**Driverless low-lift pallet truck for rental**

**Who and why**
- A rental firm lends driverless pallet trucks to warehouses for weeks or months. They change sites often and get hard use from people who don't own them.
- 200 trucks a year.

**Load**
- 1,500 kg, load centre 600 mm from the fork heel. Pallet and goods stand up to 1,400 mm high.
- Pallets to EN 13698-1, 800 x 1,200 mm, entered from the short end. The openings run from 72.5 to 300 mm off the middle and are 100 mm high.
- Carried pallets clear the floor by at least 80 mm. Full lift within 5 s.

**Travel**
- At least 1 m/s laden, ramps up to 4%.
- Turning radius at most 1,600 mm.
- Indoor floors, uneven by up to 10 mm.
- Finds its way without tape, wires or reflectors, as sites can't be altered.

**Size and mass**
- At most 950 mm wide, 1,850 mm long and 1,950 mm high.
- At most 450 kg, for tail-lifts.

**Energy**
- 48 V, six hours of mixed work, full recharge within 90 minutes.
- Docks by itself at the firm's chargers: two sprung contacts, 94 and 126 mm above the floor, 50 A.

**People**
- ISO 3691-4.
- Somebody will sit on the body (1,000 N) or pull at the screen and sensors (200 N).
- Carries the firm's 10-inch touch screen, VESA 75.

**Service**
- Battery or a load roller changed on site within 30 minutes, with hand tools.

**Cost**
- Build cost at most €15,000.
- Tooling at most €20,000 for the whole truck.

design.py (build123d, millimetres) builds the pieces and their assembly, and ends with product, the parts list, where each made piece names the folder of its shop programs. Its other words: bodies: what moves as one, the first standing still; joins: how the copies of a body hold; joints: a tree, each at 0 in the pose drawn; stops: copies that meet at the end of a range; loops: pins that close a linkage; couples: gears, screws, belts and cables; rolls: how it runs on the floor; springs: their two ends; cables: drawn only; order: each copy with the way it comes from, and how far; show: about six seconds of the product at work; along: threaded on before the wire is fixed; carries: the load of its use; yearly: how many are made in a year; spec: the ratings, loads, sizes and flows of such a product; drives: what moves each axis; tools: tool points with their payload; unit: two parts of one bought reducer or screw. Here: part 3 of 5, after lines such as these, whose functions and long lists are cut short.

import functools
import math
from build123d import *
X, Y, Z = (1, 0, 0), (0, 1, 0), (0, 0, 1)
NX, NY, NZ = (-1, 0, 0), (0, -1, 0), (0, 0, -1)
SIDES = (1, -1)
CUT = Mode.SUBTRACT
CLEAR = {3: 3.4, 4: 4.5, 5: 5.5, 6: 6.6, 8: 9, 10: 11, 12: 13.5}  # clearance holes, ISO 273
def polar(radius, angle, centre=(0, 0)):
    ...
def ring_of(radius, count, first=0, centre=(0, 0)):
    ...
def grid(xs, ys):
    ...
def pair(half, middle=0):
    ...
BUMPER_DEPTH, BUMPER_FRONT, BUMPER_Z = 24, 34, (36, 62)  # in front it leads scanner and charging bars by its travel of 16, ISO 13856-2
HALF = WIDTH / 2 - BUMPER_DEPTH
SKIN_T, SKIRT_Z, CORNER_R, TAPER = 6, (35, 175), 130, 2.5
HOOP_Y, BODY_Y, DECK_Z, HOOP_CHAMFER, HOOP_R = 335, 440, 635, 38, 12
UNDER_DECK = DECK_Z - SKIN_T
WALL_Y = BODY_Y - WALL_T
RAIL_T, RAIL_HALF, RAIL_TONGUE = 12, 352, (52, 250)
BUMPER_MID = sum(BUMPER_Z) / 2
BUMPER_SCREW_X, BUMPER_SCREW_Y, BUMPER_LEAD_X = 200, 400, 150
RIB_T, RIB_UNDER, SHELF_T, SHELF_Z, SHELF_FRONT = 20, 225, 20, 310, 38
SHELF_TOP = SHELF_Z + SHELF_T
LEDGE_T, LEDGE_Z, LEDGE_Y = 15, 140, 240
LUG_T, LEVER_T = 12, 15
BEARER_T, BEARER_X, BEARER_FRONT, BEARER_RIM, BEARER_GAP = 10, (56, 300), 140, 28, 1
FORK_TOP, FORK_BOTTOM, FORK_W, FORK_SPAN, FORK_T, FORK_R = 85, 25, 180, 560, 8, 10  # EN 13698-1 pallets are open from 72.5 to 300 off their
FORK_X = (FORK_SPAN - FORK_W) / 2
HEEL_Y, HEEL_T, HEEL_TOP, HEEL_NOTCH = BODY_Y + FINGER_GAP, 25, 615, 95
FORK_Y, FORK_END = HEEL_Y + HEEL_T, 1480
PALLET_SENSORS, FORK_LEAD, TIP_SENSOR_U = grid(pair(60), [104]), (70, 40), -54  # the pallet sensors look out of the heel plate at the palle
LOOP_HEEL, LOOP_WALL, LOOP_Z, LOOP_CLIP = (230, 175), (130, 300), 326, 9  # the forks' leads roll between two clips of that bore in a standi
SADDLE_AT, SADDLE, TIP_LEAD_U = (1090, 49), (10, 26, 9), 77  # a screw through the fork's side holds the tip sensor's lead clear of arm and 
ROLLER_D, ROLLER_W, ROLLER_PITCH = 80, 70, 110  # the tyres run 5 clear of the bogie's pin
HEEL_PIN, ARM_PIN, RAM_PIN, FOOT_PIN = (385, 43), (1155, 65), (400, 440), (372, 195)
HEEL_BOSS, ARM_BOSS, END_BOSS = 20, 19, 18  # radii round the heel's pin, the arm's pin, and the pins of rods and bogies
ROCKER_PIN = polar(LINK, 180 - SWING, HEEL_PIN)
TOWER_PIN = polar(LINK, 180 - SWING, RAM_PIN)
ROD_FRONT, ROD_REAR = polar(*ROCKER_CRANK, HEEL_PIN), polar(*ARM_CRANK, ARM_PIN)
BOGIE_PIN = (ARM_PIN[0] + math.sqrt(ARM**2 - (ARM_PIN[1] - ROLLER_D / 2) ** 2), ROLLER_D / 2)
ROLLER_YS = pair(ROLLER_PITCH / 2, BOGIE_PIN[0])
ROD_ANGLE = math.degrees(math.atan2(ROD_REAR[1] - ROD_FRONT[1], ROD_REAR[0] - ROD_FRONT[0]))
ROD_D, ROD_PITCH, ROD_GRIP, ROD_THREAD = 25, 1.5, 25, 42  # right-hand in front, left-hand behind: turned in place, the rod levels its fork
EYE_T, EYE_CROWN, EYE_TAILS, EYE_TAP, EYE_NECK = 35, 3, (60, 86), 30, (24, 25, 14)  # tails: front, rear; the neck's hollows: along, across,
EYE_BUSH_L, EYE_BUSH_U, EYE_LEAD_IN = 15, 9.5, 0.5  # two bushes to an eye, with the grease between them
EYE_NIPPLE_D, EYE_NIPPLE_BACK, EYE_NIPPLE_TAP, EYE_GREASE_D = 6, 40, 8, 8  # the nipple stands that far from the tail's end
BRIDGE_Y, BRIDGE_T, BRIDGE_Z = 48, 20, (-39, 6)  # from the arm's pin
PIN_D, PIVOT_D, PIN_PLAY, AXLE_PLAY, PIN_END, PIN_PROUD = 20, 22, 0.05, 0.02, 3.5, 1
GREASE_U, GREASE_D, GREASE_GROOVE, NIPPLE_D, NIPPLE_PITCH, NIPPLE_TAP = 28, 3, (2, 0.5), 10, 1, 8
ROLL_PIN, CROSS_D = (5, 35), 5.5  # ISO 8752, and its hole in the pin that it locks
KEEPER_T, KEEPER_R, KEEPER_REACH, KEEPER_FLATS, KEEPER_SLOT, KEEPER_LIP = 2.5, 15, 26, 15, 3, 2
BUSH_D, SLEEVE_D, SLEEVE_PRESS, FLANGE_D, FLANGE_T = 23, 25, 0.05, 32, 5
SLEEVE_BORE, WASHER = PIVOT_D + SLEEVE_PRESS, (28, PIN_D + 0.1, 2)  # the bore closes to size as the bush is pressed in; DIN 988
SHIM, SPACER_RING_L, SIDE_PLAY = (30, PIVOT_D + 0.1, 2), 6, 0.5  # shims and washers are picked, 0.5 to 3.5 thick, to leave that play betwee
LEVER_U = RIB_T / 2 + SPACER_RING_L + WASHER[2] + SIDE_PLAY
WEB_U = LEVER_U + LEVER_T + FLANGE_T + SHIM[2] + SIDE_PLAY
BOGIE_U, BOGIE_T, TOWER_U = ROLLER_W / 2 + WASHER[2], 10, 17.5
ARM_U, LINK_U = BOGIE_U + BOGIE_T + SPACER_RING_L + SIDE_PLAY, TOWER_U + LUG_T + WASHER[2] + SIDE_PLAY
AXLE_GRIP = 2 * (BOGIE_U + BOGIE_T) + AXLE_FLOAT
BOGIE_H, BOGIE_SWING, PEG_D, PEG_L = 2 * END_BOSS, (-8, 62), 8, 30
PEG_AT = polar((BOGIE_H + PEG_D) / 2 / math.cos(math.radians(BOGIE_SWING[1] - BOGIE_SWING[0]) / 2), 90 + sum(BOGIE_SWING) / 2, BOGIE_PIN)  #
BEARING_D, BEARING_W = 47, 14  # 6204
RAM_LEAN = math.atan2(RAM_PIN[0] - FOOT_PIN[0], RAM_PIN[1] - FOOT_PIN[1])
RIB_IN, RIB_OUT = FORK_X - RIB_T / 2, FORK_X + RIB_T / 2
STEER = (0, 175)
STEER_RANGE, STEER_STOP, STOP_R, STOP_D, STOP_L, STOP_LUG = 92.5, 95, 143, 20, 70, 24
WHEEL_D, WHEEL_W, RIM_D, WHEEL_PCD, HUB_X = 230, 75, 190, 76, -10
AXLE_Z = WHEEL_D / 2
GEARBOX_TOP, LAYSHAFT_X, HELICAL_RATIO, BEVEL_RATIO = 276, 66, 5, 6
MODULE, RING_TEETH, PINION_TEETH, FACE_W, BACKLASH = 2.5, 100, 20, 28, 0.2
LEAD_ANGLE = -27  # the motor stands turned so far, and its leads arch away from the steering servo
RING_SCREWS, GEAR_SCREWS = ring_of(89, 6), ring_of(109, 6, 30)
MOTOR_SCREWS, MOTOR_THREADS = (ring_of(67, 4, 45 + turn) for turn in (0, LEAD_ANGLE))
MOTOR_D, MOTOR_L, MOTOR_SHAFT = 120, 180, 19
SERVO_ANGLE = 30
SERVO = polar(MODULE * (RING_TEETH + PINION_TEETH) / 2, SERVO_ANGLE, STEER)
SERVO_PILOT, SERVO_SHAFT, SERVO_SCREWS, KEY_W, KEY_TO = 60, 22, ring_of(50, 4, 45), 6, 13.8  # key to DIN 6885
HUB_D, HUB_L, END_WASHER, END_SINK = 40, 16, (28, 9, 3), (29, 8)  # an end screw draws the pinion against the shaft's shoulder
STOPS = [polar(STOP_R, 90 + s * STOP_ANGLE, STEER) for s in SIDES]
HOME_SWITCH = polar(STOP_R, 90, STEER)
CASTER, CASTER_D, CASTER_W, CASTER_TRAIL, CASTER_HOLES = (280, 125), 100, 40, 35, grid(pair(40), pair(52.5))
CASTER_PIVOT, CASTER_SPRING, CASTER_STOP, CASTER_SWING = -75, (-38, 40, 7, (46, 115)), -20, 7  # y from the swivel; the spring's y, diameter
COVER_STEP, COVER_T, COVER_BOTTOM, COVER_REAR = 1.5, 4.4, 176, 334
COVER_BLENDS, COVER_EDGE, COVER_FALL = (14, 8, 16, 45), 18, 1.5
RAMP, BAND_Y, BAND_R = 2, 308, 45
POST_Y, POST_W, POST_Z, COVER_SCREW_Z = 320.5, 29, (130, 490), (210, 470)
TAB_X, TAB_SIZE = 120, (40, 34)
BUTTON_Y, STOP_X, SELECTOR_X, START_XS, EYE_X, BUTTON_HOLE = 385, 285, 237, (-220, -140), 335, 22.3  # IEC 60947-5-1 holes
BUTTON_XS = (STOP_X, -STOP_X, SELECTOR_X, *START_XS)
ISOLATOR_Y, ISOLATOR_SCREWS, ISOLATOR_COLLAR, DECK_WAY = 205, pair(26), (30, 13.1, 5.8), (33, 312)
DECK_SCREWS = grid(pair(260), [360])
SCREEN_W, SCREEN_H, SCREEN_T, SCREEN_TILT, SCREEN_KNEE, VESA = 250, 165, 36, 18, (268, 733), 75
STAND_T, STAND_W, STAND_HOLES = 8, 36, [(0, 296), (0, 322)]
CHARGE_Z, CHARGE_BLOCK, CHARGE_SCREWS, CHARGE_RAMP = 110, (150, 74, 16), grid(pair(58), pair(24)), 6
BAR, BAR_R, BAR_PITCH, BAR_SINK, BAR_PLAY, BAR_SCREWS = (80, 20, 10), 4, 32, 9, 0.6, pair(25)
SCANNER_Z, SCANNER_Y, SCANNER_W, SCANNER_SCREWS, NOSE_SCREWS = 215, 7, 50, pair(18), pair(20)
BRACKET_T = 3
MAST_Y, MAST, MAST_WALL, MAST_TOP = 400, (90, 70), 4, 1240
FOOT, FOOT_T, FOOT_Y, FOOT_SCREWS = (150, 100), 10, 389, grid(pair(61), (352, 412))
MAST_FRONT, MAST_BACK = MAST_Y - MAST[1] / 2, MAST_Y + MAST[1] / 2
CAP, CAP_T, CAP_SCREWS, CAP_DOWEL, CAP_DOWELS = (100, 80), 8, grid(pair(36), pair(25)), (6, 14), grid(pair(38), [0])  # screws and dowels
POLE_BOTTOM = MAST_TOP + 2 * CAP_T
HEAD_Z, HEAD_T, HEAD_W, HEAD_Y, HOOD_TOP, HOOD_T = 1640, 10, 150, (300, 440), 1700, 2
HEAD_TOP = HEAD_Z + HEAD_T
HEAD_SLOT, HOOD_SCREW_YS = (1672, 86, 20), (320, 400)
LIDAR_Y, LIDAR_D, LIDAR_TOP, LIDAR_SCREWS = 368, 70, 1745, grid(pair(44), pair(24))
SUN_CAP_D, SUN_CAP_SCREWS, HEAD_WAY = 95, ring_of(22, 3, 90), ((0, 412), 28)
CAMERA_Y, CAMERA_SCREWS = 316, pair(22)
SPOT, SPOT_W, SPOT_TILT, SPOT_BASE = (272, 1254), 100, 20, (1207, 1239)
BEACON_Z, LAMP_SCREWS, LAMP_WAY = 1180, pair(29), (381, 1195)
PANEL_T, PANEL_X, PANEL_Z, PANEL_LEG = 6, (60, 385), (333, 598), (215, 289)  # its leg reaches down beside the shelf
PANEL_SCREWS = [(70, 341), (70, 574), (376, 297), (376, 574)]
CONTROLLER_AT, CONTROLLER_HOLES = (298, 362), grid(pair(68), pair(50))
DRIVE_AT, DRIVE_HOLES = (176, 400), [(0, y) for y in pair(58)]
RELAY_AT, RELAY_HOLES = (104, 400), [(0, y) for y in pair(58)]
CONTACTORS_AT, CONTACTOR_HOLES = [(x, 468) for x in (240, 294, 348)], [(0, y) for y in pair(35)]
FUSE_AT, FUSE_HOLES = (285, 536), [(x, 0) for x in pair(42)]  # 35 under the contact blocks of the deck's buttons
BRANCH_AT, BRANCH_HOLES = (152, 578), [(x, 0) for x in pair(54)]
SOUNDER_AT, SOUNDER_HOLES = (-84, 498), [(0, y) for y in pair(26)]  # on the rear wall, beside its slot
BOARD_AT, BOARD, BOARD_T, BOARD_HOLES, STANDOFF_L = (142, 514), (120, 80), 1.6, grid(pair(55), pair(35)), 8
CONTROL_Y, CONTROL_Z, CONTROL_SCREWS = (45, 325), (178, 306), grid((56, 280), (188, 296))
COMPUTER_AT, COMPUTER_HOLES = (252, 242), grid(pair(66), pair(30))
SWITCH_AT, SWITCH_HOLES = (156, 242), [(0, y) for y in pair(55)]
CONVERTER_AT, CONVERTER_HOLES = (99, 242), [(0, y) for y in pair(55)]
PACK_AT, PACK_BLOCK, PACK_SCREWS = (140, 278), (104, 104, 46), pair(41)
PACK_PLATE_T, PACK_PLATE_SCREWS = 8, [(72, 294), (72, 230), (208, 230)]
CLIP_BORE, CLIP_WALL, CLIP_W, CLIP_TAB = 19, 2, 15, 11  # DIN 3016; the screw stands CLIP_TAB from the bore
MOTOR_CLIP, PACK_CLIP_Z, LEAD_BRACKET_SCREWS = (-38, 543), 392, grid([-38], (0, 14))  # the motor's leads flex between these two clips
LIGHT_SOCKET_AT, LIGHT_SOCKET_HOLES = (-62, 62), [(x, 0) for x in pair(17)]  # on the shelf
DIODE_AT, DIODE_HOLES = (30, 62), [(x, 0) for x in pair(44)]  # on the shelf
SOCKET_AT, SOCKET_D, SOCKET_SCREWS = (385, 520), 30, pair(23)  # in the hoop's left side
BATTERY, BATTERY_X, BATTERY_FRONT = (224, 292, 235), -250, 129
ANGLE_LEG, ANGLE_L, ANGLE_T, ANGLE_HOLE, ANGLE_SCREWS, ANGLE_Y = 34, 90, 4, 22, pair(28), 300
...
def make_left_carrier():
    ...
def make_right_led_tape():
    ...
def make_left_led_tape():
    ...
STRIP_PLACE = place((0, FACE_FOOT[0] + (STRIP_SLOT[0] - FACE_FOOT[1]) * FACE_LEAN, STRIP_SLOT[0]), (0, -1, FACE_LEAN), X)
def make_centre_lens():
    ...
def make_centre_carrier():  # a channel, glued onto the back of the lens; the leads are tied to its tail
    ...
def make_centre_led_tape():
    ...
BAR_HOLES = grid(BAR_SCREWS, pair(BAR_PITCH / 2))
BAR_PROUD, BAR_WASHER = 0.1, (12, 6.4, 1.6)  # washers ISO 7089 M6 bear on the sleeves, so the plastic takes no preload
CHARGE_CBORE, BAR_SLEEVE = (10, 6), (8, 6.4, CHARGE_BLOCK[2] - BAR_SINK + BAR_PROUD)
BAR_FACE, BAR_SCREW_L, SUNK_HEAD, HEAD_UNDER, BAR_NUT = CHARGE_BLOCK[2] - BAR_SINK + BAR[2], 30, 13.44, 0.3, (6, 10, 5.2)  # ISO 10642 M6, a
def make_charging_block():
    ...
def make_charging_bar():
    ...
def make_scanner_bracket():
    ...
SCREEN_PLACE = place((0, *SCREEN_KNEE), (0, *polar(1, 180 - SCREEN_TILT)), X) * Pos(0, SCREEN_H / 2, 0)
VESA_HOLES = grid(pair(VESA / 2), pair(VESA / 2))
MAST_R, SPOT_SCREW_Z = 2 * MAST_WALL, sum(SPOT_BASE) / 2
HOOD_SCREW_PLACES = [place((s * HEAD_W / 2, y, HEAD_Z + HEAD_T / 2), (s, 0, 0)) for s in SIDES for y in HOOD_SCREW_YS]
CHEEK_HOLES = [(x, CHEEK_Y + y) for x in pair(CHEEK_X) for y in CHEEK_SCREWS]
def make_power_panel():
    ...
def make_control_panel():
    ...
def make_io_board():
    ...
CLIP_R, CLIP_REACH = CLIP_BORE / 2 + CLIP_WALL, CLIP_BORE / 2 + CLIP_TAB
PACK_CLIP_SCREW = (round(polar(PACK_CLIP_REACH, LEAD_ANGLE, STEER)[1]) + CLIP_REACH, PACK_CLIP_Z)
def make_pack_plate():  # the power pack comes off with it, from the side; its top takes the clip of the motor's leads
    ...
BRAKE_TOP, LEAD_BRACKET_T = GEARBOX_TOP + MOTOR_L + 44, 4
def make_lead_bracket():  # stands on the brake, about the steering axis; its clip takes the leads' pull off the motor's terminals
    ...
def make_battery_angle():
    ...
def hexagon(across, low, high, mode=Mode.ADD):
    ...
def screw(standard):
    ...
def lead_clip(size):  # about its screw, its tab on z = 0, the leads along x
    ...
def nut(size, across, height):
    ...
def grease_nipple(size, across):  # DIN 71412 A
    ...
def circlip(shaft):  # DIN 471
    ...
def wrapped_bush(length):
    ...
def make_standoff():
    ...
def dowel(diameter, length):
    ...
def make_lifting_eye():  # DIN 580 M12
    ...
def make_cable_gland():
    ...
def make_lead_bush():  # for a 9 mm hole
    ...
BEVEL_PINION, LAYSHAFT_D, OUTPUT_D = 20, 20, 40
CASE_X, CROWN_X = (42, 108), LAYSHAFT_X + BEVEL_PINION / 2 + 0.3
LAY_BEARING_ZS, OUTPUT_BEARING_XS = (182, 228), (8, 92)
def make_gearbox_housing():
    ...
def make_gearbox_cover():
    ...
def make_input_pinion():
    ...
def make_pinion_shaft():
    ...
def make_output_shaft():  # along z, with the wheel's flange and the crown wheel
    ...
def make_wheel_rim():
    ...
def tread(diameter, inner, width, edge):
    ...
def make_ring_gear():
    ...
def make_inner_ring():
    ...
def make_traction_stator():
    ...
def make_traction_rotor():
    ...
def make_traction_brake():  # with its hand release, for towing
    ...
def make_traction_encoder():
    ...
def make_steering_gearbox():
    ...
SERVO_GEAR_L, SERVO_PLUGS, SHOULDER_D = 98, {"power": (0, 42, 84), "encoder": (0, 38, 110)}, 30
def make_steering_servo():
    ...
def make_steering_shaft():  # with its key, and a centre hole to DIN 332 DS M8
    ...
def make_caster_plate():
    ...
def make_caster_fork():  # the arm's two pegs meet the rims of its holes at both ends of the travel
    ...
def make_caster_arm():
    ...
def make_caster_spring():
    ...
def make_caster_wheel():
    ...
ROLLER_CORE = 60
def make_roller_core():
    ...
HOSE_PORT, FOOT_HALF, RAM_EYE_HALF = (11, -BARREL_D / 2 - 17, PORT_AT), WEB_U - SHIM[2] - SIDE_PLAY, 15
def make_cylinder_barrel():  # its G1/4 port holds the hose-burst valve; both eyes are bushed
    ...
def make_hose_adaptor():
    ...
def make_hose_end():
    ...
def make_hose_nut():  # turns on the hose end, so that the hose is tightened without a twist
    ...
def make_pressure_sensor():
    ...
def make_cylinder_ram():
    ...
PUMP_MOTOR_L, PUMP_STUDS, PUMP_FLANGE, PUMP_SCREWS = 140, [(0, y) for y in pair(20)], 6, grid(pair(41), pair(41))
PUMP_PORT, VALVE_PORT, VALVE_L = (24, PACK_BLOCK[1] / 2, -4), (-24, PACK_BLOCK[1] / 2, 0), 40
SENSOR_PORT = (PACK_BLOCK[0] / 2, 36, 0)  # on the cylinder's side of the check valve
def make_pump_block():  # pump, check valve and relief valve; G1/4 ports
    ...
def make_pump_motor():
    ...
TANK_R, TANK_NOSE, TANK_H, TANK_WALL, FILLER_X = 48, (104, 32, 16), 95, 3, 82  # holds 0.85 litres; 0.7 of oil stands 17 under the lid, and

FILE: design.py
def make_oil_tank():  # filler and breather stand on its lid
    reach, half, radius = TANK_NOSE
    with BuildPart() as part:
        block(pair(50), pair(50), (-PUMP_FLANGE, 0), radius=8)
        for wall, mode in ((0, Mode.ADD), (TANK_WALL, CUT)):
            boss(2 * (TANK_R - wall), TANK_H - 2 * wall, [(0, 0, -wall)], NZ, mode)
            block((0, reach - wall), pair(half - wall), (wall - TANK_H, -wall), mode, radius - wall)
        bore(70, TANK_WALL, way=NZ)
        bore(CLEAR[6], PUMP_FLANGE, level(PUMP_SCREWS, 0), NZ)
        boss(20, 18, [(FILLER_X, 0, 0)])
        boss(28, 12, [(FILLER_X, 0, 18)])
        bore(14, 18 + TANK_WALL, [(FILLER_X, 0, -TANK_WALL)])
    return part.part


def make_lowering_valve():  # the knob lowers the forks by hand
    with BuildPart() as part:
        boss(14, 16, way=NY)
        boss(22, 8, way=Y)
        block(pair(17), (8, VALVE_L), pair(17), radius=4)
        boss(16, 9, [(0, VALVE_L, 0)], Y)
    return part.part


def unit(size, ears, screw_points, screw_d, terminals=(), ear_t=3):
    """A case on a flange; terminals are (x, y, across, height)."""
    with BuildPart() as part:
        block(pair(ears[0] / 2), pair(ears[1] / 2), (0, ear_t), radius=3)
        block(pair(size[0] / 2), pair(size[1] / 2), (ear_t, size[2]), radius=3)
        for x, y, across, height in terminals:
            boss(across, height, [(x, y, size[2])])
        bore(CLEAR[screw_d], ear_t, level(screw_points, 0))
    return part.part


def terminals(names, points, across=12, height=8):
    return {name: (*point, across, height) for name, point in zip(names.split(), points)}


# Case, flange, screw holes, screw size, terminals
UNITS = {
    "Traction controller": ((120, 116, 48), (150, 116), CONTROLLER_HOLES, 5, terminals("plus u v w minus", grid(range(-48, 49, 24), [36]), 18) | terminals("feedback can key enable pump valve load", grid(range(-51, 52, 17), [-34]), 13)),
    "Steering drive": ((76, 100, 36), (76, 128), DRIVE_HOLES, 4, terminals("encoder can motor bus plus minus", grid((-24, 0, 24), pair(30)), 14) | terminals("enable key", grid((-24, 24), [0]), 14)),
    "Safety relay": ((45, 100, 66), (45, 128), RELAY_HOLES, 4,
                     terminals("stop_l reset hold supply bumper scanner mode resume mirror status tip_l tip_r stop_r out steer speed can enable", grid((-15, 0, 15), range(40, -41, -16)), 10, 5)),
    "Contactor": ((46, 54, 50), (46, 82), CONTACTOR_HOLES, 4, terminals("a b", grid((-12, 12), [12]), 16, 10) | terminals("coil mirror", grid((-10, 10), [-16]), 10, 5)),
    "Main fuse": ((70, 24, 18), (96, 24), FUSE_HOLES, 4, terminals("a b", grid((-24, 24), [0]), 16, 10)),
    "Branch fuses": ((96, 36, 18), (120, 36), BRANCH_HOLES, 4, terminals("live switched", grid((-10, 10), [-8]), 16, 10) | terminals("control key steer pump", grid((-41, -27, 27, 41), [-8]), 10)),
    "Charging diode": ((76, 40, 24), (100, 40), DIODE_HOLES, 4, terminals("bar out", grid(pair(24), [0]), 16, 10) | terminals("sense", [(0, 8)], 10, 5)),
    "Sounder": ((36, 40, 20), (36, 64), SOUNDER_HOLES, 4, terminals("lead", [(-12, -10)], 8, 4)),
    "Light socket": ((22, 22, 18), (44, 22), LIGHT_SOCKET_HOLES, 4, terminals("plug", [(0, 0)])),
    "Computer": ((118, 90, 50), (144, 90), COMPUTER_HOLES, 4, terminals("aerial_r aerial_l screen touch can battery supply lan", grid((-42, -14, 14, 42), pair(24)), 13)),
    "Ethernet switch": ((36, 96, 60), (36, 122), SWITCH_HOLES, 4, terminals("supply lan lidar camera scanner", grid([0], (-38, -19, 0, 19, 38)), 13)),
    "Converter": ((62, 96, 34), (62, 122), CONVERTER_HOLES, 4, terminals("plus minus computer switch board relay", [(x, y) for y in (32, 0, -32) for x in (-15, 15)], 13)),
    "Height switch": ((26, 18, 36), (26, 40), grid([0], HEIGHT_SWITCH_SCREWS), 4, terminals("lead", [(-6, 0)], 8, 4)),
}
POST_H = 16
BATTERY_POSTS, BATTERY_GRIP = {"plus": (88, 20, 16), "minus": (88, 70, 16), "can": (88, -30, 14), "service": (-80, 110, 18)}, (116, 34, 10)  # length, height, bar


def make_battery():
    width, depth, height = BATTERY
    with BuildPart() as part:
        block(pair(width / 2), pair(depth / 2), (0, height), radius=8)
        for x, y, across in BATTERY_POSTS.values():
            boss(across, POST_H, [(x, y, height)])
        length, rise, bar = BATTERY_GRIP
        bow = outline((-length / 2, 0), (-length / 2, rise, 14), (length / 2, rise, 14), (length / 2, 0), (length / 2 - bar, 0), (length / 2 - bar, rise - bar, 4), (bar - length / 2, rise - bar, 4), (bar - length / 2, 0))
        for plane in (Plane((0, -depth / 2, height / 2), X, NZ), *(Plane((x, -30, height), Y, X) for x in pair(55))):  # one handle to pull it out, two to carry it
            extrude(plane * bow, amount=bar, both=True)
        for point, way in BATTERY_THREADS:
            bore(6, 12, [point], way)
    return part.part


SOCKET_L, LIGHT_PLUG_L = 28, 42


def make_light_plug():  # M12, IEC 61076-2-101
    return turned((0, 9), (6, 9), (6, 0), (7.5, 0), (7.5, 12), (6.5, 13), (6.5, 30), (3, LIGHT_PLUG_L), (0, LIGHT_PLUG_L))


def make_service_socket():  # with its cap
    with BuildPart() as part:
        with BuildSketch():
            RectangleRounded(2 * SOCKET_SCREWS[0] + 12, 38, 8)
            holes(CLEAR[4], grid(SOCKET_SCREWS, [0]))
        extrude(amount=3)
        boss(34, 10, [(0, 0, 3)])
        boss(SOCKET_D, SOCKET_L, way=NZ)
    return part.part


BATTERY_AT = (BATTERY_X, BATTERY_FRONT + BATTERY[1] / 2, SHELF_TOP)
BATTERY_THREADS = [(tuple((p * Pos(x / 2, 0, ANGLE_HOLE)).position - Vector(BATTERY_AT)), way) for p, way in zip(ANGLE_PLACES, (Y, NX)) for x in ANGLE_SCREWS]


def barrel_sensor(diameter, length, collar=0):
    """A threaded sensor whose face is z = 0 and whose lead leaves at -length."""
    with BuildPart() as part:
        boss(diameter, length - 8, way=NZ)
        boss(8, 8, [(0, 0, 8 - length)], NZ)
        if collar:
            hexagon(diameter + 5, -collar - 4, -collar)
    return part.part


# ---------------------------------------------------------------- what shows outside
BUMPER_RAIL = (8, 14)
BUMPER_SCREW_PLACES = [place((x, SKIN_T, BUMPER_MID), Y) for x in pair(BUMPER_SCREW_X)] + [place((s * (HALF - SKIN_T), BUMPER_SCREW_Y, BUMPER_MID), (-s, 0, 0)) for s in SIDES]


def round_the_skirt(depth, low, high, ahead=0):
    """A band of that depth on the skirt's and the hoop's outer faces, and that much deeper in front."""
    right = [(HALF, BODY_Y - 6), (HALF, HOOP_Y), (side_x(0), 0)]
    path = right + [(-x, y) for x, y in right[::-1]]
    inner = [(*p, r) for p, r in zip(path, (0, 0, CORNER_R, CORNER_R, 0, 0))]
    outer = [(*p, r) for p, r in zip(shifted([(side_x(-ahead) * math.copysign(1, x), -ahead) if y == 0 else (x, y) for x, y in path], -depth), (0, depth, CORNER_R + depth, CORNER_R + depth, depth, 0))]
    with BuildPart() as part:
        with BuildSketch(Plane.XY.offset(low)):
            add(outline(*inner, *outer[::-1]))
        extrude(amount=high - low)
    return part.part


def make_bumper_rail():
    depth, height = BUMPER_RAIL
    with BuildPart() as part:
        add(round_the_skirt(depth, BUMPER_MID - height / 2, BUMPER_MID + height / 2))
        with Locations(*(p * Pos(0, 0, -SKIN_T) for p in BUMPER_SCREW_PLACES)):
            Hole(6 / 2, depth)
        bore(9, depth, [(BUMPER_LEAD_X, 0, BUMPER_MID)], NY)
    return part.part


def make_bumper():
    depth, height = BUMPER_RAIL
    with BuildPart() as part:
        add(round_the_skirt(BUMPER_DEPTH, *BUMPER_Z, BUMPER_FRONT - BUMPER_DEPTH))
        front = [e for e in part.edges().filter_by(Axis.X) if e.center().Y < 1 - BUMPER_FRONT]
        fillet(front, 10)
        add(round_the_skirt(depth, BUMPER_MID - height / 2, BUMPER_MID + height / 2), mode=CUT)
    return part.part


BUTTON_NECK, BLOCK_L = 22, 46


def operator(*head):
    """A 22 mm panel operator with that head above its bezel."""
    r = BUTTON_NECK / 2
    return turned((0, -SKIN_T - 14), (r, -SKIN_T - 14), (r, 0), (14.5, 0), (14.5, 9, 1.5), *head)


def make_stop_collar():
    return operator((9, 9), (9, 19), (0, 19))


def make_stop_mushroom():
    return turned((0, 19), (13, 19), (20, 24), (20, 33, 5), (0, 35))


def make_start_button():
    return operator((12, 9), (12, 13, 1.5), (0, 13.5))


def make_selector_bezel():
    return operator((0, 9))


def make_selector_knob():
    with BuildPart() as part:
        boss(24, 5, [(0, 0, 9)])
        block(pair(14), pair(4), (14, 30), radius=3)
    return part.part


def make_contact_block():  # its collar screws onto the operator
    with BuildPart() as part:
        boss(32, 18, way=NZ)
        block(pair(15), pair(15), (-BLOCK_L, -18), radius=3)
        bore(BUTTON_NECK, 16, way=NZ)
    return part.part


ISOLATOR, ISOLATOR_STUD = (56, 70, 66), (17, -48)


def make_isolator():
    width, length, height = ISOLATOR
    with BuildPart() as part:
        block(pair(width / 2), pair(length / 2), (-height, 0), radius=5)
        boss(13, SKIN_T + 6)
        boss(8, 12, [(0, 0, SKIN_T + 6)])
        for s in SIDES:
            boss(14, 10, [(s * width / 2, *ISOLATOR_STUD)], (s, 0, 0))
        bore(5, 10, [(0, y, 0) for y in ISOLATOR_SCREWS], NZ)
    return part.part


def make_isolator_knob():
    with BuildPart() as part:
        add(turned((0, 0), (17, 0), (18, 26), (21, 30), (21, 44, 5), (0, 45)))
        bore(8, 14)
    return part.part


GLASS, SCREEN_PLUGS = (222, 128, 2), (40, 75)


def make_screen_case():  # VESA 75
    with BuildPart() as part:
        block(pair(SCREEN_W / 2), pair(SCREEN_H / 2), (SCREEN_T - 14, SCREEN_T), radius=6)
        block(pair(SCREEN_W / 2 - 8), pair(SCREEN_H / 2 - 6), (0, SCREEN_T - 14), radius=6)
        chamfer(part.faces().sort_by(Axis.Z)[-1].edges(), 1.5)
        block(pair(GLASS[0] / 2 + 1.2), pair(GLASS[1] / 2 + 1.2), (SCREEN_T - GLASS[2] - 1, SCREEN_T), CUT)
        boss(14, 14, [(x, 6 - SCREEN_H / 2, 11) for x in SCREEN_PLUGS], NY)
        bore(4, 9, level(VESA_HOLES, 0))
    return part.part

def make_screen_glass():
    with BuildPart() as part:
        block(pair(GLASS[0] / 2), pair(GLASS[1] / 2), (SCREEN_T - GLASS[2] - 1, SCREEN_T - 1))
    return part.part


SCANNER_PLUG, LIDAR_PLUG = (16, 28), (-5, 38, 34)


def make_scanner_base():
    half = SCANNER_W / 2
    with BuildPart() as part:
        block(pair(half), pair(half), (0, 36), radius=8)
        for s in SIDES:
            boss(10, 5, [(s * half, *SCANNER_PLUG)], (s, 0, 0))
        bore(4, 8, grid(SCANNER_SCREWS, [0]))
    return part.part


def make_scanner_window():
    return turned((0, 36), (21, 36), (24, 60), (24, 70, 4), (0, 70))


LIDAR_BASE = HOOD_TOP - HOOD_T - 2 - HEAD_TOP


def make_lidar_base():
    with BuildPart() as part:
        block(pair(51), pair(31), (0, 4), radius=5)
        block(pair(36), pair(34), (0, LIDAR_BASE), radius=8)
        boss(LIDAR_D, 7, [(0, 0, LIDAR_BASE)])
        boss(12, 5, [LIDAR_PLUG], NY)
        bore(CLEAR[4], 4, level(LIDAR_SCREWS, 0))
    return part.part


def make_lidar_window():
    return turned((0, LIDAR_BASE + 7), (LIDAR_D / 2, LIDAR_BASE + 7), (LIDAR_D / 2 - 1, LIDAR_TOP - HEAD_TOP - 7), (0, LIDAR_TOP - HEAD_TOP - 7))


def make_lidar_top():
    top = LIDAR_TOP - HEAD_TOP
    with BuildPart() as part:
        boss(LIDAR_D, 7, [(0, 0, top)], NZ)
        bore(4, 6.5, level(SUN_CAP_SCREWS, top), NZ)
    return part.part


def make_camera():
    eye = HEAD_SLOT[0] - HEAD_TOP
    with BuildPart() as part:
        with BuildSketch(Plane.XZ):
            with Locations((0, eye)):
                SlotOverall(92, 26)
        extrude(amount=12, both=True)
        block(pair(30), pair(10), (0, eye))
        bore(11, 2, [(x, -12, eye) for x in (-30, -8, 14, 32)], Y)
        bore(4, 8, grid(CAMERA_SCREWS, [0]))
    return part.part


def make_spot_case():
    with BuildPart() as part:
        with BuildSketch(Plane.XZ.offset(30)):
            RectangleRounded(SPOT_W, 54, 14)
        extrude(amount=-44)
        with BuildSketch(Plane.XZ.offset(-14)):
            RectangleRounded(SPOT_W - 10, 48, 12)
        extrude(amount=-22)
        for x in range(-30, 31, 12):  # cooling fins
            block(pair(2.5, x), (22, 36), pair(24), CUT)
        for s in SIDES:
            bore(6, 10, [(s * SPOT_W / 2, 0, 0)], (-s, 0, 0))
    return part.part


def make_spot_lens():
    with BuildPart() as part:
        with BuildSketch(Plane.XZ.offset(30)):
            RectangleRounded(SPOT_W - 4, 50, 13)
        extrude(amount=9)
        fillet(part.faces().sort_by(Axis.Y)[0].edges(), 6)
    return part.part


def make_beacon_base():
    with BuildPart() as part:
        block(pair(36), (-4, 0), pair(20))
        block(pair(21), (-34, -4), (-20, -2))
        boss(48, 18, [(0, -36, -20)])
        bore(CLEAR[4], 4, [(x, 0, 0) for x in LAMP_SCREWS], NY)
    return part.part


def make_beacon_lens():
    return turned((0, 0), (23, 0), (22, 26, 8), (0, 26))


STUD_L = 12


def make_aerial():
    return turned((0, -STUD_L), (6, -STUD_L), (6, 0), (9, 0), (9, 14), (6.5, 24), (6, 90), (3.5, 230, 2), (0, 230))


STACK_TIERS, TIER_THREAD = (22, 56, 92), (24, 8)  # each tier screws onto the one below


def make_stack_base():
    top, (d, length) = STACK_TIERS[0], TIER_THREAD
    return turned((0, -STUD_L), (6, -STUD_L), (6, 0), (16, 0), (18, top), (d / 2, top), (d / 2, top + length), (0, top + length))


def make_stack_green():
    (foot, top), (d, length) = STACK_TIERS[:2], TIER_THREAD
    return turned((0, foot + length + 3), (d / 2, foot + length + 3), (d / 2, foot), (18, foot), (18, top), (d / 2, top), (d / 2, top + length), (0, top + length))


def make_stack_amber():
    (foot, top), (d, length) = STACK_TIERS[1:], TIER_THREAD
    return turned((0, foot + length + 3), (d / 2, foot + length + 3), (d / 2, foot), (16, foot), (13, top, 5), (0, top))


# ---------------------------------------------------------------- where the copies lie
def on_pin(x, pin_at):
    return Pos(x, *pin_at)


def across(x, pin_at, way=1):
    """A round piece on a pin's axis, its z toward +x or -x."""
    return place((x, *pin_at), (way, 0, 0), (0, way, 0))


def each_fork(u):
    """(x, side) at u to both sides of each fork's middle, the right fork first."""
    return [(x + s * u, s) for x in FORK_XS for s in SIDES]


def clips(middles, grip):
    return [across(x + s * (grip / 2 + 0.05), at, s) * Rot(0, 0, 90 * s) for x, at in middles for s in SIDES]


def outward(x):
    """Away from the truck's middle; on it, to the right."""
    return -1 if x < 0 else 1


def pin_place(x, pin_at, way, angle=0):
    """A pin whose z runs toward way along x, and whose own x points at that angle in (y, z)."""
    return place((x, *pin_at), (way, 0, 0), (0, *polar(1, angle)))


def heads(points, z, way=Z, frame=Pos()):
    return [frame * place((*p, z), way) for p in points]


FORK_XS = pair(FORK_X)
DRIVE, AXLE = Pos(*STEER, 0), across(0, (STEER[1], AXLE_Z))
MOTOR, LEAD_TURN = DRIVE * Pos(0, 0, GEARBOX_TOP), Rot(0, 0, LEAD_ANGLE)
STATOR = MOTOR * LEAD_TURN
SERVO_PLACE, PINION_TURN = Pos(*SERVO, SHELF_TOP), Rot(0, 0, SERVO_ANGLE)
PINION = Pos(*SERVO, GEARBOX_TOP) * PINION_TURN
CYLINDER = Pos(0, *FOOT_PIN) * Rot(-math.degrees(RAM_LEAN), 0, 0)
CASTERS = [Pos(s * CASTER[0], CASTER[1], 0) for s in SIDES]
PACK = Pos(RIB_OUT + PACK_PLATE_T + PACK_BLOCK[0] / 2, *PACK_AT)
HOSE_ENDS = [CYLINDER * place(HOSE_PORT, X, Y), PACK * place(PUMP_PORT, Y, X)]
CLIPS = [DRIVE * LEAD_TURN * place((MOTOR_CLIP[0], -CLIP_R, MOTOR_CLIP[1] - CLIP_REACH), Y, NX), place((RIB_OUT, *PACK_CLIP_SCREW), NX, NZ)]
LOOP_CLIPS = [place((x, y, z), way, along) for (x, z), y, way, along in zip(LOOP_SCREWS, (HEEL_Y, BODY_Y), (NY, Y), (NZ, Z))]
LEAD_BRACKET = DRIVE * LEAD_TURN * Pos(0, 0, BRAKE_TOP)
LIGHT_PLUG = Pos(*LIGHT_SOCKET_AT, SHELF_TOP + UNITS["Light socket"][0][2])
SOCKET = place((-HALF, *SOCKET_AT), NX, NY)
BEARER = Pos(0, DOUBLER_Y, DECK_Z - 1.5 - COVER_STEP - COVER_T - BEARER_GAP - BEARER_T / 2 + (DOUBLER_Y - BAND_Y) * math.tan(math.radians(COVER_FALL))) * Rot(COVER_FALL, 0, 0)
TIE_MOUNTS = ([place((x, HEEL_Y, z), NY, Z if z == HEEL_LANE else X) for x, z in HEEL_TIES] + [place((*p, UNDER_DECK - RAIL_T), NZ, Y) for p in DECK_TIES]
              + [BEARER * place((s * x, y, -BEARER_T / 2), NZ, Y) for s in SIDES for x, y in BEARER_TIES]
              + [place((*p, SHELF_TOP), Z, X) for p in SHELF_TIES_ALONG] + [place((*p, SHELF_TOP), Z, Y) for p in SHELF_TIES_ACROSS] + [place((*p, SHELF_Z), NZ, X) for p in SHELF_TIES_UNDER]
              + [place((RIB_IN, *p), NX, Y) for p in RIB_TIES] + [place((x, WALL_Y, z), NY, X) for x, z in WALL_TIES])
TIPS = [Pos(s * FORK_X, FORK_END, 0) for s in SIDES]
TIP_SENSORS = [(s * (FORK_X + TIP_SENSOR_U), FORK_END + TIP_NOSE, TIP_SENSOR_Z) for s in SIDES]
PANEL = place((0, WALL_Y - PANEL_T, 0), NY, X)
CONTROL = Pos(-RIB_OUT, 0, 0)
ROLLERS = [(x, (y, ROLLER_D / 2)) for x in FORK_XS for y in ROLLER_YS]
SHORT_PINS = [pin_place(x, at, outward(x), KEEPER_ANGLES[at]) for at in (ROD_FRONT, ROD_REAR, ROCKER_PIN) for x in FORK_XS]
KEEPERS = [p * Pos(0, 0, LEVER_U + LEVER_T) for p in SHORT_PINS]
LONG_PINS = [pin_place(0, TOWER_PIN, 1, 90), pin_place(0, RAM_PIN, 1)]
PIVOT_PINS = [pin_place(x, at, -outward(x)) for at in (HEEL_PIN, ARM_PIN) for x in FORK_XS] + [pin_place(0, FOOT_PIN, -1, 90)]  # their nipples point outward
BOGIE_PINS = [pin_place(x, BOGIE_PIN, outward(x)) for x in FORK_XS]
ROLL_PINS = [p * place((0, 0, CROSS_US[name]), Y) for name, places in (("Pivot pin", PIVOT_PINS), ("Long pin", LONG_PINS), ("Bogie pin", BOGIE_PINS)) for p in places]
FRONT_EYES, REAR_EYES = ([on_pin(x, at) * Rot(ROD_ANGLE, 0, 0) * Rot(0, 0, turn) for x in FORK_XS] for at, turn in ((ROD_FRONT, 0), (ROD_REAR, 180)))
EYE_NIPPLES = [p * Pos(0, tail - EYE_NIPPLE_BACK, END_BOSS) for eyes, tail in zip((FRONT_EYES, REAR_EYES), EYE_TAILS) for p in eyes]
SADDLES = [place((x + FORK_W / 2 - FORK_T, *SADDLE_AT), NX, NY) for x in FORK_XS]
DECK_SADDLES = [place((x, y, UNDER_DECK - RAIL_T), NZ, (0, -outward(x), 0)) for x, y in DECK_SCREWS]
CHARGE = place((0, 0, CHARGE_Z), NY, X)
SPOT_PLACE = Pos(0, *SPOT) * Rot(SPOT_TILT, 0, 0)
BEACON = Pos(0, MAST_FRONT, BEACON_Z)
LIDAR = Pos(0, LIDAR_Y, HEAD_TOP)
SCANNER = Pos(0, SCANNER_Y, SCANNER_Z)
BOARD_PLACE = PANEL * Pos(*BOARD_AT, STANDOFF_L)
HOME_L, SENSOR_L, PALLET_SENSOR_L, PALLET_SENSOR_Y = 72, 42, 40, FORK_Y - 2
HOME_FACE = GEARBOX_TOP
UNIT_PLACES = {
    "Traction controller": [PANEL * Pos(*CONTROLLER_AT)], "Steering drive": [PANEL * Pos(*DRIVE_AT)], "Safety relay": [PANEL * Pos(*RELAY_AT)],
    "Contactor": [PANEL * Pos(*at) for at in CONTACTORS_AT], "Main fuse": [PANEL * Pos(*FUSE_AT)], "Branch fuses": [PANEL * Pos(*BRANCH_AT)],
    "Charging diode": [Pos(*DIODE_AT, SHELF_TOP)], "Light socket": [Pos(*LIGHT_SOCKET_AT, SHELF_TOP)], "Sounder": [place((SOUNDER_AT[0], WALL_Y, SOUNDER_AT[1]), NY, X)],
    **{name: [place((-RIB_OUT - PANEL_T, *at), NX, NY)] for name, at in (("Computer", COMPUTER_AT), ("Ethernet switch", SWITCH_AT), ("Converter", CONVERTER_AT))},
    "Height switch": [place((HEIGHT_SWITCH_X, WALL_Y, z), NY, X) for z in HEIGHT_SWITCH_ZS],
}


def unit_screws(*names):
    return [p * Pos(*hole, 3) for name in names for p in UNIT_PLACES[name] for hole in UNITS[name][2]]


SCREWS = {
    "Wheel screw, thread lock": ("ISO4762 M10x25", heads(ring_of(WHEEL_PCD / 2, 5, 90), HUB_X - 12, NZ, AXLE)),
    "Motor screw, thread lock": ("ISO4762 M6x16", heads(MOTOR_SCREWS, 10, Z, STATOR)),
    "Ring gear screw, thread lock": ("ISO4762 M8x30", heads(GEAR_SCREWS, FACE_W - 9, Z, MOTOR)),
    "Slewing ring screw, thread lock": ("ISO4762 M10x35", heads(RING_SCREWS, SHELF_TOP, Z, DRIVE)),
    "Servo screw, thread lock": ("ISO4762 M6x25", heads(SERVO_SCREWS, 10, Z, SERVO_PLACE)),
    "Caster screw, thread lock": ("ISO4762 M8x20", [h for c in CASTERS for h in heads(CASTER_HOLES, LEDGE_Z - 6, NZ, c)]),
    "Pack screw, thread lock": ("ISO4762 M10x20", [place((RIB_OUT, *p), NX) for p in PACK_HOLES]),
    "Pack plate screw, thread lock": ("ISO4762 M8x20", [place((RIB_OUT + PACK_PLATE_T, *p), X) for p in PACK_PLATE_SCREWS]),
    "Pinion screw, thread lock": ("ISO7380 M8x16", [PINION * place((0, 0, END_SINK[1] - END_WASHER[2]), NZ)]),
    "Keeper screw, thread lock": ("ISO7380 M5x12", [p * Pos(KEEPER_REACH, 0, KEEPER_T) for p in KEEPERS]),
    "Lead bracket screw, thread lock": ("ISO4762 M4x8", heads(LEAD_BRACKET_SCREWS, LEAD_BRACKET_T, Z, LEAD_BRACKET)),
    "Clip screw, thread lock": ("ISO7380 M6x8", [p * Pos(0, 0, CLIP_WALL) for p in CLIPS]),
    "Saddle screw": ("ISO7380 M5x16", [p * place((0, 0, -FORK_T), NZ) for p in SADDLES]),
    "Deck saddle screw": ("ISO7380 M5x25", heads(DECK_SCREWS, DECK_Z)),
    "Loop clip screw, thread lock": ("ISO7380 M6x12", [p * Pos(0, 0, CLIP_WALL) for p in LOOP_CLIPS]),
    "Tie mount screw": ("ISO7380 M4x8", [p * Pos(0, 0, TIE_FLOOR) for p in TIE_MOUNTS]),
    "Tray screw, thread lock": ("ISO7380 M6x12", heads(TRAY_SCREWS, UNDER_DECK - RAIL_T - TRAY_T, NZ)),
    "Light socket screw": ("ISO4762 M4x12", unit_screws("Light socket")),
    "Diode screw, thread lock": ("ISO4762 M4x12", unit_screws("Charging diode")),
    "Socket screw": ("ISO7380 M4x8", heads(grid(SOCKET_SCREWS, [0]), 3, Z, SOCKET)),
    "Pump screw": ("ISO4762 M6x16", [h for s in SIDES for h in heads(PUMP_SCREWS, s * (PACK_BLOCK[2] / 2 + PUMP_FLANGE), (0, 0, s), PACK)]),
    "Bumper screw, thread lock": ("ISO4762 M6x12", BUMPER_SCREW_PLACES),
    "Charging block screw, thread lock": ("ISO4762 M5x16", heads(CHARGE_SCREWS, CHARGE_BLOCK[2] - CHARGE_CBORE[1], Z, CHARGE)),
    "Charging bar screw, thread lock": (f"ISO10642 M6x{BAR_SCREW_L}", heads(BAR_HOLES, BAR_FACE - HEAD_UNDER, Z, CHARGE)),
    "Power panel screw": ("ISO4762 M6x16", heads(PANEL_SCREWS, 0, Z, PANEL)),
    "Controller screw, thread lock": ("ISO7380 M5x8", unit_screws("Traction controller")),
    "Power unit screw": ("ISO4762 M4x8", unit_screws("Steering drive", "Safety relay", "Contactor", "Main fuse", "Branch fuses")),
    "Sounder screw": ("ISO4762 M4x8", unit_screws("Sounder")),
    "Board screw": ("ISO4762 M3x6", heads(BOARD_HOLES, BOARD_T, Z, BOARD_PLACE)),
    "Control panel screw": ("ISO4762 M6x16", [place((-RIB_OUT - PANEL_T, *p), NX) for p in CONTROL_SCREWS]),
    "Control unit screw, thread lock": ("ISO4762 M4x8", unit_screws("Computer", "Ethernet switch", "Converter")),
    "Height switch screw, thread lock": ("ISO4762 M4x8", unit_screws("Height switch")),
    "Battery screw, thread lock": ("ISO4762 M6x12", [p * place((x / 2, -ANGLE_T, ANGLE_HOLE), NY) for p in ANGLE_PLACES for x in ANGLE_SCREWS]),
    "Battery angle screw, thread lock": ("ISO4762 M6x16", heads(ANGLE_FEET, SHELF_TOP + ANGLE_T)),
    "Isolator screw": ("ISO7380 M5x12", heads([(0, ISOLATOR_Y + y) for y in ISOLATOR_SCREWS], DECK_Z)),
    "Mast screw, thread lock": ("ISO4762 M8x30", heads(FOOT_SCREWS, DECK_Z + FOOT_T)),
    "Upper mast screw, thread lock": ("ISO4762 M6x16", heads(moved(CAP_SCREWS, (0, MAST_Y)), POLE_BOTTOM)),
    "Cheek screw": ("ISO4762 M4x16", heads(CHEEK_HOLES, HEAD_TOP)),
    "Camera screw": ("ISO4762 M4x16", heads(grid(CAMERA_SCREWS, [CAMERA_Y]), HEAD_Z, NZ)),
    "Lidar screw": ("ISO4762 M4x12", heads(LIDAR_SCREWS, 4, Z, LIDAR)),
    "Hood screw, thread lock": ("ISO7380 M4x8", HOOD_SCREW_PLACES),
    "Sun cap screw, thread lock": ("ISO7380 M4x8", heads(moved(SUN_CAP_SCREWS, (0, LIDAR_Y)), LIDAR_TOP + BRACKET_T)),
    "Spot bracket screw, thread lock": ("ISO7380 M4x8", [place((x, MAST_FRONT - BRACKET_T, SPOT_SCREW_Z), NY) for x in LAMP_SCREWS]),
    "Spot screw, thread lock": ("ISO7380 M6x12", [across(s * (SPOT_W / 2 + BRACKET_T), SPOT, s) for s in SIDES]),
    "Beacon screw": ("ISO7380 M4x8", [BEACON * place((x, -4, 0), NY) for x in LAMP_SCREWS]),
    "Stand screw, thread lock": ("ISO4762 M6x25", heads(STAND_HOLES, DECK_Z + STAND_T)),
    "Screen screw": ("ISO4762 M4x16", heads(VESA_HOLES, -STAND_T, NZ, SCREEN_PLACE)),
    "Scanner screw, thread lock": ("ISO7380 M4x8", heads(grid(SCANNER_SCREWS, [0]), -BRACKET_T, NZ, SCANNER)),
    "Scanner bracket screw, thread lock": ("ISO7380 M6x12", [place((x, SHELF_FRONT - BRACKET_T, SHELF_Z + SHELF_T / 2), NY) for x in NOSE_SCREWS]),
    "Cover screw": ("ISO7380 M6x12", COVER_SCREW_PLACES),
}


def copies(shape, places):
    return [p * shape for p in places]


def screws(name):
    return copies(screw(SCREWS[name][0]), SCREWS[name][1])


def units(name):
    size, ears, screw_points, screw_d, posts = UNITS[name]
    return copies(unit(size, ears, screw_points, screw_d, posts.values()), UNIT_PLACES[name])


if __name__ == "__main__":
    fork_pieces = lambda shape, u, at=(0, 0): [on_pin(x, at) * shape for x, s in each_fork(u)]
    both_sides = lambda shape, u, at: [on_pin(s * u, at) * shape for s in SIDES]
    on_tips = lambda shape, z: [tip * Pos(0, 0, z) * Rot(0, turn, 0) * shape for tip, turn in zip(TIPS, (0, 180))]
    in_rollers = lambda u: [across(x + s * u, at, s) for x, at in ROLLERS for s in SIDES]
    on_deck = lambda xs, z=DECK_Z: [Pos(x, BUTTON_Y, z) for x in xs]
    assembly = Compound(children=[
        Pos(0, 0, SHELF_Z) * make_drive_shelf(),  # Drive shelf-1
        *both_sides(make_rib(), FORK_X, (0, 0)),  # Rib
        *both_sides(make_link_tower(), TOWER_U + LUG_T / 2, TOWER_PIN),  # Link tower
        *both_sides(make_cylinder_cheek(), WEB_U + LUG_T / 2, FOOT_PIN),  # Cylinder cheek
        Pos(0, WALL_Y, 0) * make_rear_wall(),  # Rear wall-1
        Pos(0, 0, 0) * make_hoop(),  # Hoop-1
        Pos(0, 0, UNDER_DECK - RAIL_T) * make_deck_doubler(),  # Deck doubler-1
        *copies(make_cover_bearer(), [BEARER * Rot(0, turn, 0) for turn in (0, 180)]),  # Cover bearer
        Pos(0, 0, 0) * make_skirt(),  # Skirt-1
        *copies(make_caster_ledge(), [Pos(0, 0, LEDGE_Z + LEDGE_T / 2) * Rot(0, turn, 0) for turn in (0, 180)]),  # Caster ledge
        *copies(make_cover_post(), [Pos(s * side_x(POST_Y), POST_Y, 0) * Rot(0, 0, -s * TAPER) * Pos(-s * 1.5 * SKIN_T, 0, 0) for s in SIDES]),  # Cover post
        *copies(make_cover_tab(), [Pos(x, SKIN_T, SKIRT_Z[1] - 7) for x in pair(TAB_X)]),  # Cover tab
        Pos(0, HEEL_Y, 0) * make_heel_plate(),  # Heel plate-1
        *both_sides(make_fork(), FORK_X, (0, 0)),  # Fork
        *fork_pieces(make_fork_web(), WEB_U + LUG_T / 2),  # Fork web
        *on_tips(make_tip_rim(), TIP_SENSOR_Z),  # Tip rim
        *on_tips(make_tip_plate(), FORK_TOP - FORK_T / 2),  # Tip plate
        *both_sides(make_ram_bracket(), TOWER_U + LUG_T / 2, RAM_PIN),  # Ram bracket
        *fork_pieces(make_rocker_lever(), LEVER_U + LEVER_T / 2, HEEL_PIN),  # Rocker lever
        across(0, moved([ROCKER_TUBE_AT], HEEL_PIN)[0]) * make_rocker_tube(),  # Rocker tube-1
        *both_sides(make_upper_link(), LINK_U + LEVER_T / 2, RAM_PIN),  # Upper link
        across(0, moved([LINK_MID], RAM_PIN)[0]) * make_link_bar(),  # Link bar-1
        *fork_pieces(make_arm_crank(), LEVER_U + LEVER_T / 2, ARM_PIN),  # Arm crank
        *both_sides(make_arm_bridge(), FORK_X, (ARM_PIN[0] + BRIDGE_Y, ARM_PIN[1])),  # Arm bridge
        *fork_pieces(make_arm_side(), ARM_U + LEVER_T / 2, ARM_PIN),  # Arm side
        *fork_pieces(make_bogie_plate(), BOGIE_U + BOGIE_T / 2, BOGIE_PIN),  # Bogie plate
        *copies(dowel(PEG_D, PEG_L), [across(x, PEG_AT, -s) for x, s in each_fork(ARM_U + LEVER_T)]),  # Bogie stop
        *copies(make_front_rod_eye(), FRONT_EYES),  # Front rod eye
        *copies(make_rear_rod_eye(), REAR_EYES),  # Rear rod eye
        *copies(make_pull_rod(), [p * place((0, EYE_TAILS[0] - ROD_GRIP, 0), Y, X) for p in FRONT_EYES]),  # Pull rod
        *copies(slotted_nut(), [p * place((0, EYE_TAILS[0], 0), Y, X) for p in FRONT_EYES]),  # Rod lock nut
        *copies(slotted_nut(), [p * place((0, EYE_TAILS[1], 0), Y, X) for p in REAR_EYES]),  # Left-hand lock nut
        *copies(make_short_pin(), SHORT_PINS),  # Short pin
        *copies(make_pin_keeper(), KEEPERS),  # Pin keeper
        *copies(make_long_pin(), LONG_PINS),  # Long pin
        *copies(make_pivot_pin(), PIVOT_PINS),  # Pivot pin
        *copies(grease_nipple(NIPPLE_D, 11), [p * place((0, 0, -PIVOT_HALF), NZ) for p in PIVOT_PINS]),  # Grease nipple
        *copies(grease_nipple(EYE_NIPPLE_D, 7), EYE_NIPPLES),  # Eye nipple
        *copies(make_bogie_pin(), BOGIE_PINS),  # Bogie pin
        *copies(tube(ROLL_PIN[0], 3, ROLL_PIN[1], -ROLL_PIN[1] / 2), ROLL_PINS),  # Roll pin
        *copies(make_roller_axle(), [across(*p) for p in ROLLERS]),  # Roller axle
        *copies(circlip(PIN_D), clips(ROLLERS, AXLE_GRIP)),  # Circlip 20
        *copies(make_flanged_bush(), [across(x, at, s) for at in (HEEL_PIN, ARM_PIN) for x, s in each_fork(LEVER_U + LEVER_T)]),  # Flanged bush
        *copies(tube(*SHIM), [across(x, at, s) for at in (HEEL_PIN, ARM_PIN) for x, s in each_fork(LEVER_U + LEVER_T + FLANGE_T)] + [across(s * FOOT_HALF, FOOT_PIN, s) for s in SIDES]),  # Shim
        *copies(wrapped_bush(EYE_BUSH_L), [across(x, at) for at in (ROD_FRONT, ROD_REAR) for x, s in each_fork(EYE_BUSH_U)]),  # Eye bush
        *copies(wrapped_bush(RIB_T), [across(x, ROCKER_PIN) for x in FORK_XS]),  # Long bush
        *copies(wrapped_bush(LEVER_T), [across(s * (LINK_U + LEVER_T / 2), at) for s in SIDES for at in (TOWER_PIN, RAM_PIN)]),  # Link bush
        *copies(wrapped_bush(BOGIE_T), [across(x, BOGIE_PIN) for x, s in each_fork(BOGIE_U + BOGIE_T / 2)]),  # Bogie bush
        *copies(make_spacer_ring(), [across(x, at, -s) for at, u in ((BOGIE_PIN, ARM_U), (ROCKER_PIN, LEVER_U - WASHER[2])) for x, s in each_fork(u)]),  # Spacer ring
        *copies(make_roller_core(), [across(*p) for p in ROLLERS]),  # Roller core
        *copies(tread(ROLLER_D, ROLLER_CORE, ROLLER_W, 3), [across(*p) for p in ROLLERS]),  # Roller tyre
        *copies(tube(BEARING_D, 29.2, BEARING_W), in_rollers(SPACER[2] / 2)),  # Bearing outer ring
        *copies(tube(28.6, PIN_D, BEARING_W), in_rollers(SPACER[2] / 2)),  # Bearing inner ring
        *copies(make_bearing_spacer(), [across(*p) for p in ROLLERS]),  # Bearing spacer

        *copies(tube(*WASHER), in_rollers(ROLLER_W / 2) + [across(x, ROCKER_PIN, -s) for x, s in each_fork(LEVER_U)] + [across(s * (TOWER_U + LUG_T), at, s) for at in (TOWER_PIN, RAM_PIN) for s in SIDES]),  # Support washer
        CYLINDER * make_cylinder_barrel(),  # Cylinder barrel-1
        CYLINDER * make_cylinder_ram(),  # Cylinder ram-1
        Pos(RIB_OUT, 0, 0) * make_pack_plate(),  # Pack plate-1
        PACK * make_pump_block(),  # Pump block-1
        PACK * Pos(0, 0, PACK_BLOCK[2] / 2) * make_pump_motor(),  # Pump motor-1
        PACK * Pos(0, 0, -PACK_BLOCK[2] / 2) * make_oil_tank(),  # Oil tank-1
        PACK * Pos(VALVE_PORT) * make_lowering_valve(),  # Lowering valve-1
        PACK * place(SENSOR_PORT, X, Y) * make_pressure_sensor(),  # Pressure sensor-1
        *copies(make_hose_adaptor(), HOSE_ENDS),  # Hose adaptor
        *copies(make_hose_end(), HOSE_ENDS),  # Hose end
        *copies(make_hose_nut(), HOSE_ENDS),  # Hose nut
        DRIVE * make_gearbox_housing(),  # Gearbox housing-1
        AXLE * Pos(0, 0, CASE_X[1]) * make_gearbox_cover(),  # Gearbox cover-1
        DRIVE * make_input_pinion(),  # Input pinion-1
        DRIVE * Pos(LAYSHAFT_X, 0, 0) * make_pinion_shaft(),  # Pinion shaft-1
        AXLE * make_output_shaft(),  # Output shaft-1
        *copies(tube(37, LAYSHAFT_D, 12), [DRIVE * Pos(LAYSHAFT_X, 0, z) for z in LAY_BEARING_ZS]),  # Pinion shaft bearing
        *copies(tube(68, OUTPUT_D, 15), [AXLE * Pos(0, 0, x) for x in OUTPUT_BEARING_XS]),  # Output bearing
        AXLE * make_wheel_rim(),  # Drive wheel rim-1
        AXLE * tread(WHEEL_D, RIM_D, WHEEL_W, 8),  # Drive tyre-1
        STATOR * make_traction_stator(),  # Traction stator-1
        MOTOR * make_traction_rotor(),  # Traction rotor-1
        STATOR * Pos(0, 0, MOTOR_L) * make_traction_brake(),  # Traction brake-1
        MOTOR * Pos(0, 0, MOTOR_L + 44) * make_traction_encoder(),  # Traction encoder-1
        MOTOR * make_ring_gear(),  # Ring gear-1
        MOTOR * make_inner_ring(),  # Slewing inner ring-1
        SERVO_PLACE * make_steering_gearbox(),  # Steering gearbox-1
        SERVO_PLACE * Pos(0, 0, SERVO_GEAR_L) * make_steering_servo(),  # Steering servo-1
        SERVO_PLACE * PINION_TURN * make_steering_shaft(),  # Steering shaft-1
        PINION * make_steering_pinion(),  # Steering pinion-1
        PINION * Pos(0, 0, END_SINK[1] - END_WASHER[2]) * tube(*END_WASHER),  # Pinion washer-1
        *copies(dowel(STOP_D, STOP_L), [Pos(*p, SHELF_TOP - STOP_L) for p in STOPS]),  # Steering stop
        place((*HOME_SWITCH, HOME_FACE), NZ, Y) * barrel_sensor(12, HOME_L, SHELF_TOP - HOME_FACE),  # Home switch-1
        *copies(make_caster_plate(), CASTERS),  # Caster plate
        *copies(make_caster_fork(), CASTERS),  # Caster fork
        *copies(make_caster_arm(), CASTERS),  # Caster arm
        *copies(make_caster_spring(), [c * Pos(0, CASTER_SPRING[0], CASTER_SPRING[3][0]) for c in CASTERS]),  # Caster spring
        *copies(make_caster_wheel(), [c * across(0, (CASTER_TRAIL, CASTER_D / 2)) for c in CASTERS]),  # Caster wheel
        Pos(BATTERY_AT) * make_battery(),  # Battery-1
        *copies(make_battery_angle(), ANGLE_PLACES),  # Battery angle
        PANEL * make_power_panel(),  # Power panel-1
        CONTROL * make_control_panel(),  # Control panel-1
        *units("Traction controller"),  # Traction controller
        *units("Steering drive"),  # Steering drive
        *units("Safety relay"),  # Safety relay
        *units("Contactor"),  # Contactor
        *units("Main fuse"),  # Main fuse
        *units("Branch fuses"),  # Branch fuses
        *units("Charging diode"),  # Charging diode
        *units("Light socket"),  # Light socket
        LIGHT_PLUG * make_light_plug(),  # Light plug-1
        SOCKET * make_service_socket(),  # Service socket-1
        *units("Sounder"),  # Sounder
        *units("Computer"),  # Computer
        *units("Ethernet switch"),  # Ethernet switch
        *units("Converter"),  # Converter
        *units("Height switch"),  # Height switch
        BOARD_PLACE * make_io_board(),  # IO board-1
        *copies(make_standoff(), heads(BOARD_HOLES, -STANDOFF_L, Z, BOARD_PLACE)),  # Standoff
        *copies(barrel_sensor(18, SENSOR_L), [place(p, Y) for p in TIP_SENSORS]),  # Tip sensor
        *copies(barrel_sensor(12, PALLET_SENSOR_L), [place((x, PALLET_SENSOR_Y, z), Y) for x, z in PALLET_SENSORS]),  # Pallet sensor
        *copies(nut(18, 24, 4), [place((x, y - FORK_T, z), NY, X) for x, y, z in TIP_SENSORS]),  # Sensor lock nut
        *copies(nut(12, 17, 4), [place((x, HEEL_Y, z), NY, X) for x, z in PALLET_SENSORS]),  # Pallet sensor nut
        Pos(0, 0, 0) * make_bumper(),  # Bumper-1
        Pos(0, 0, 0) * make_bumper_rail(),  # Bumper rail-1
        place((BUMPER_LEAD_X, SKIN_T, BUMPER_MID), Y) * make_lead_bush(),  # Lead bush-1
        CHARGE * make_charging_block(),  # Charging block-1
        *copies(make_charging_bar(), [CHARGE * Pos(0, y, CHARGE_BLOCK[2] - BAR_SINK) for y in pair(BAR_PITCH / 2)]),  # Charging bar
        *copies(tube(*BAR_SLEEVE), heads(BAR_HOLES, -BAR_PROUD, Z, CHARGE)),  # Terminal sleeve
        *copies(tube(*BAR_WASHER), heads(BAR_HOLES, -BAR_PROUD, NZ, CHARGE)),  # Terminal washer
        *copies(nut(*BAR_NUT), heads(BAR_HOLES, -BAR_PROUD - BAR_WASHER[2], NZ, CHARGE)),  # Terminal nut
        Pos(0, 0, 0) * make_scanner_bracket(),  # Scanner bracket-1
        SCANNER * make_scanner_base(),  # Obstacle scanner-1
        SCANNER * make_scanner_window(),  # Obstacle scanner window-1
        Pos(0, 0, 0) * make_cover(),  # Cover-1
        *copies(tube(8, 6.4, COVER_SLEEVE, -COVER_SLEEVE), COVER_SCREW_PLACES),  # Cover sleeve
        Pos(0, 0, 0) * make_right_lens(),  # Right lens-1
        Pos(0, 0, 0) * make_left_lens(),  # Left lens-1
        STRIP_PLACE * make_centre_lens(),  # Centre lens-1
        Pos(0, 0, 0) * make_right_carrier(),  # Right carrier-1
        Pos(0, 0, 0) * make_left_carrier(),  # Left carrier-1
        STRIP_PLACE * make_centre_carrier(),  # Centre carrier-1
        Pos(0, 0, 0) * make_right_led_tape(),  # Right LED tape-1
        Pos(0, 0, 0) * make_left_led_tape(),  # Left LED tape-1
        STRIP_PLACE * make_centre_led_tape(),  # Centre LED tape-1
        *copies(make_stop_collar(), on_deck(pair(STOP_X))),  # Stop button collar
        *copies(make_stop_mushroom(), on_deck(pair(STOP_X))),  # Emergency stop button
        *copies(make_start_button(), on_deck(START_XS)),  # Start button
        *copies(make_selector_bezel(), on_deck([SELECTOR_X])),  # Selector bezel
        *copies(make_selector_knob(), on_deck([SELECTOR_X])),  # Selector knob
        *copies(make_contact_block(), on_deck(BUTTON_XS, UNDER_DECK)),  # Contact block
        *copies(make_lifting_eye(), [p * Rot(0, 0, turn) for p, turn in zip(on_deck(pair(EYE_X)), (110, 60))]),  # Lifting eye
        Pos(0, ISOLATOR_Y, UNDER_DECK) * make_isolator(),  # Isolator-1
        Pos(0, ISOLATOR_Y, DECK_Z) * tube(*ISOLATOR_COLLAR),  # Isolator collar-1
        Pos(0, ISOLATOR_Y, DECK_Z + 6) * make_isolator_knob(),  # Isolator knob-1
        *copies(make_cable_gland(), [Pos(*DECK_WAY, DECK_Z)] + [place((x, HEEL_Y, z), NY, X) for x, z in HEEL_GLANDS]),  # Cable gland
        LEAD_BRACKET * make_lead_bracket(),  # Lead bracket-1
        *copies(lead_clip(CLIP_BORE), CLIPS),  # Lead clip
        *copies(lead_clip(LOOP_CLIP), LOOP_CLIPS),  # Loop clip
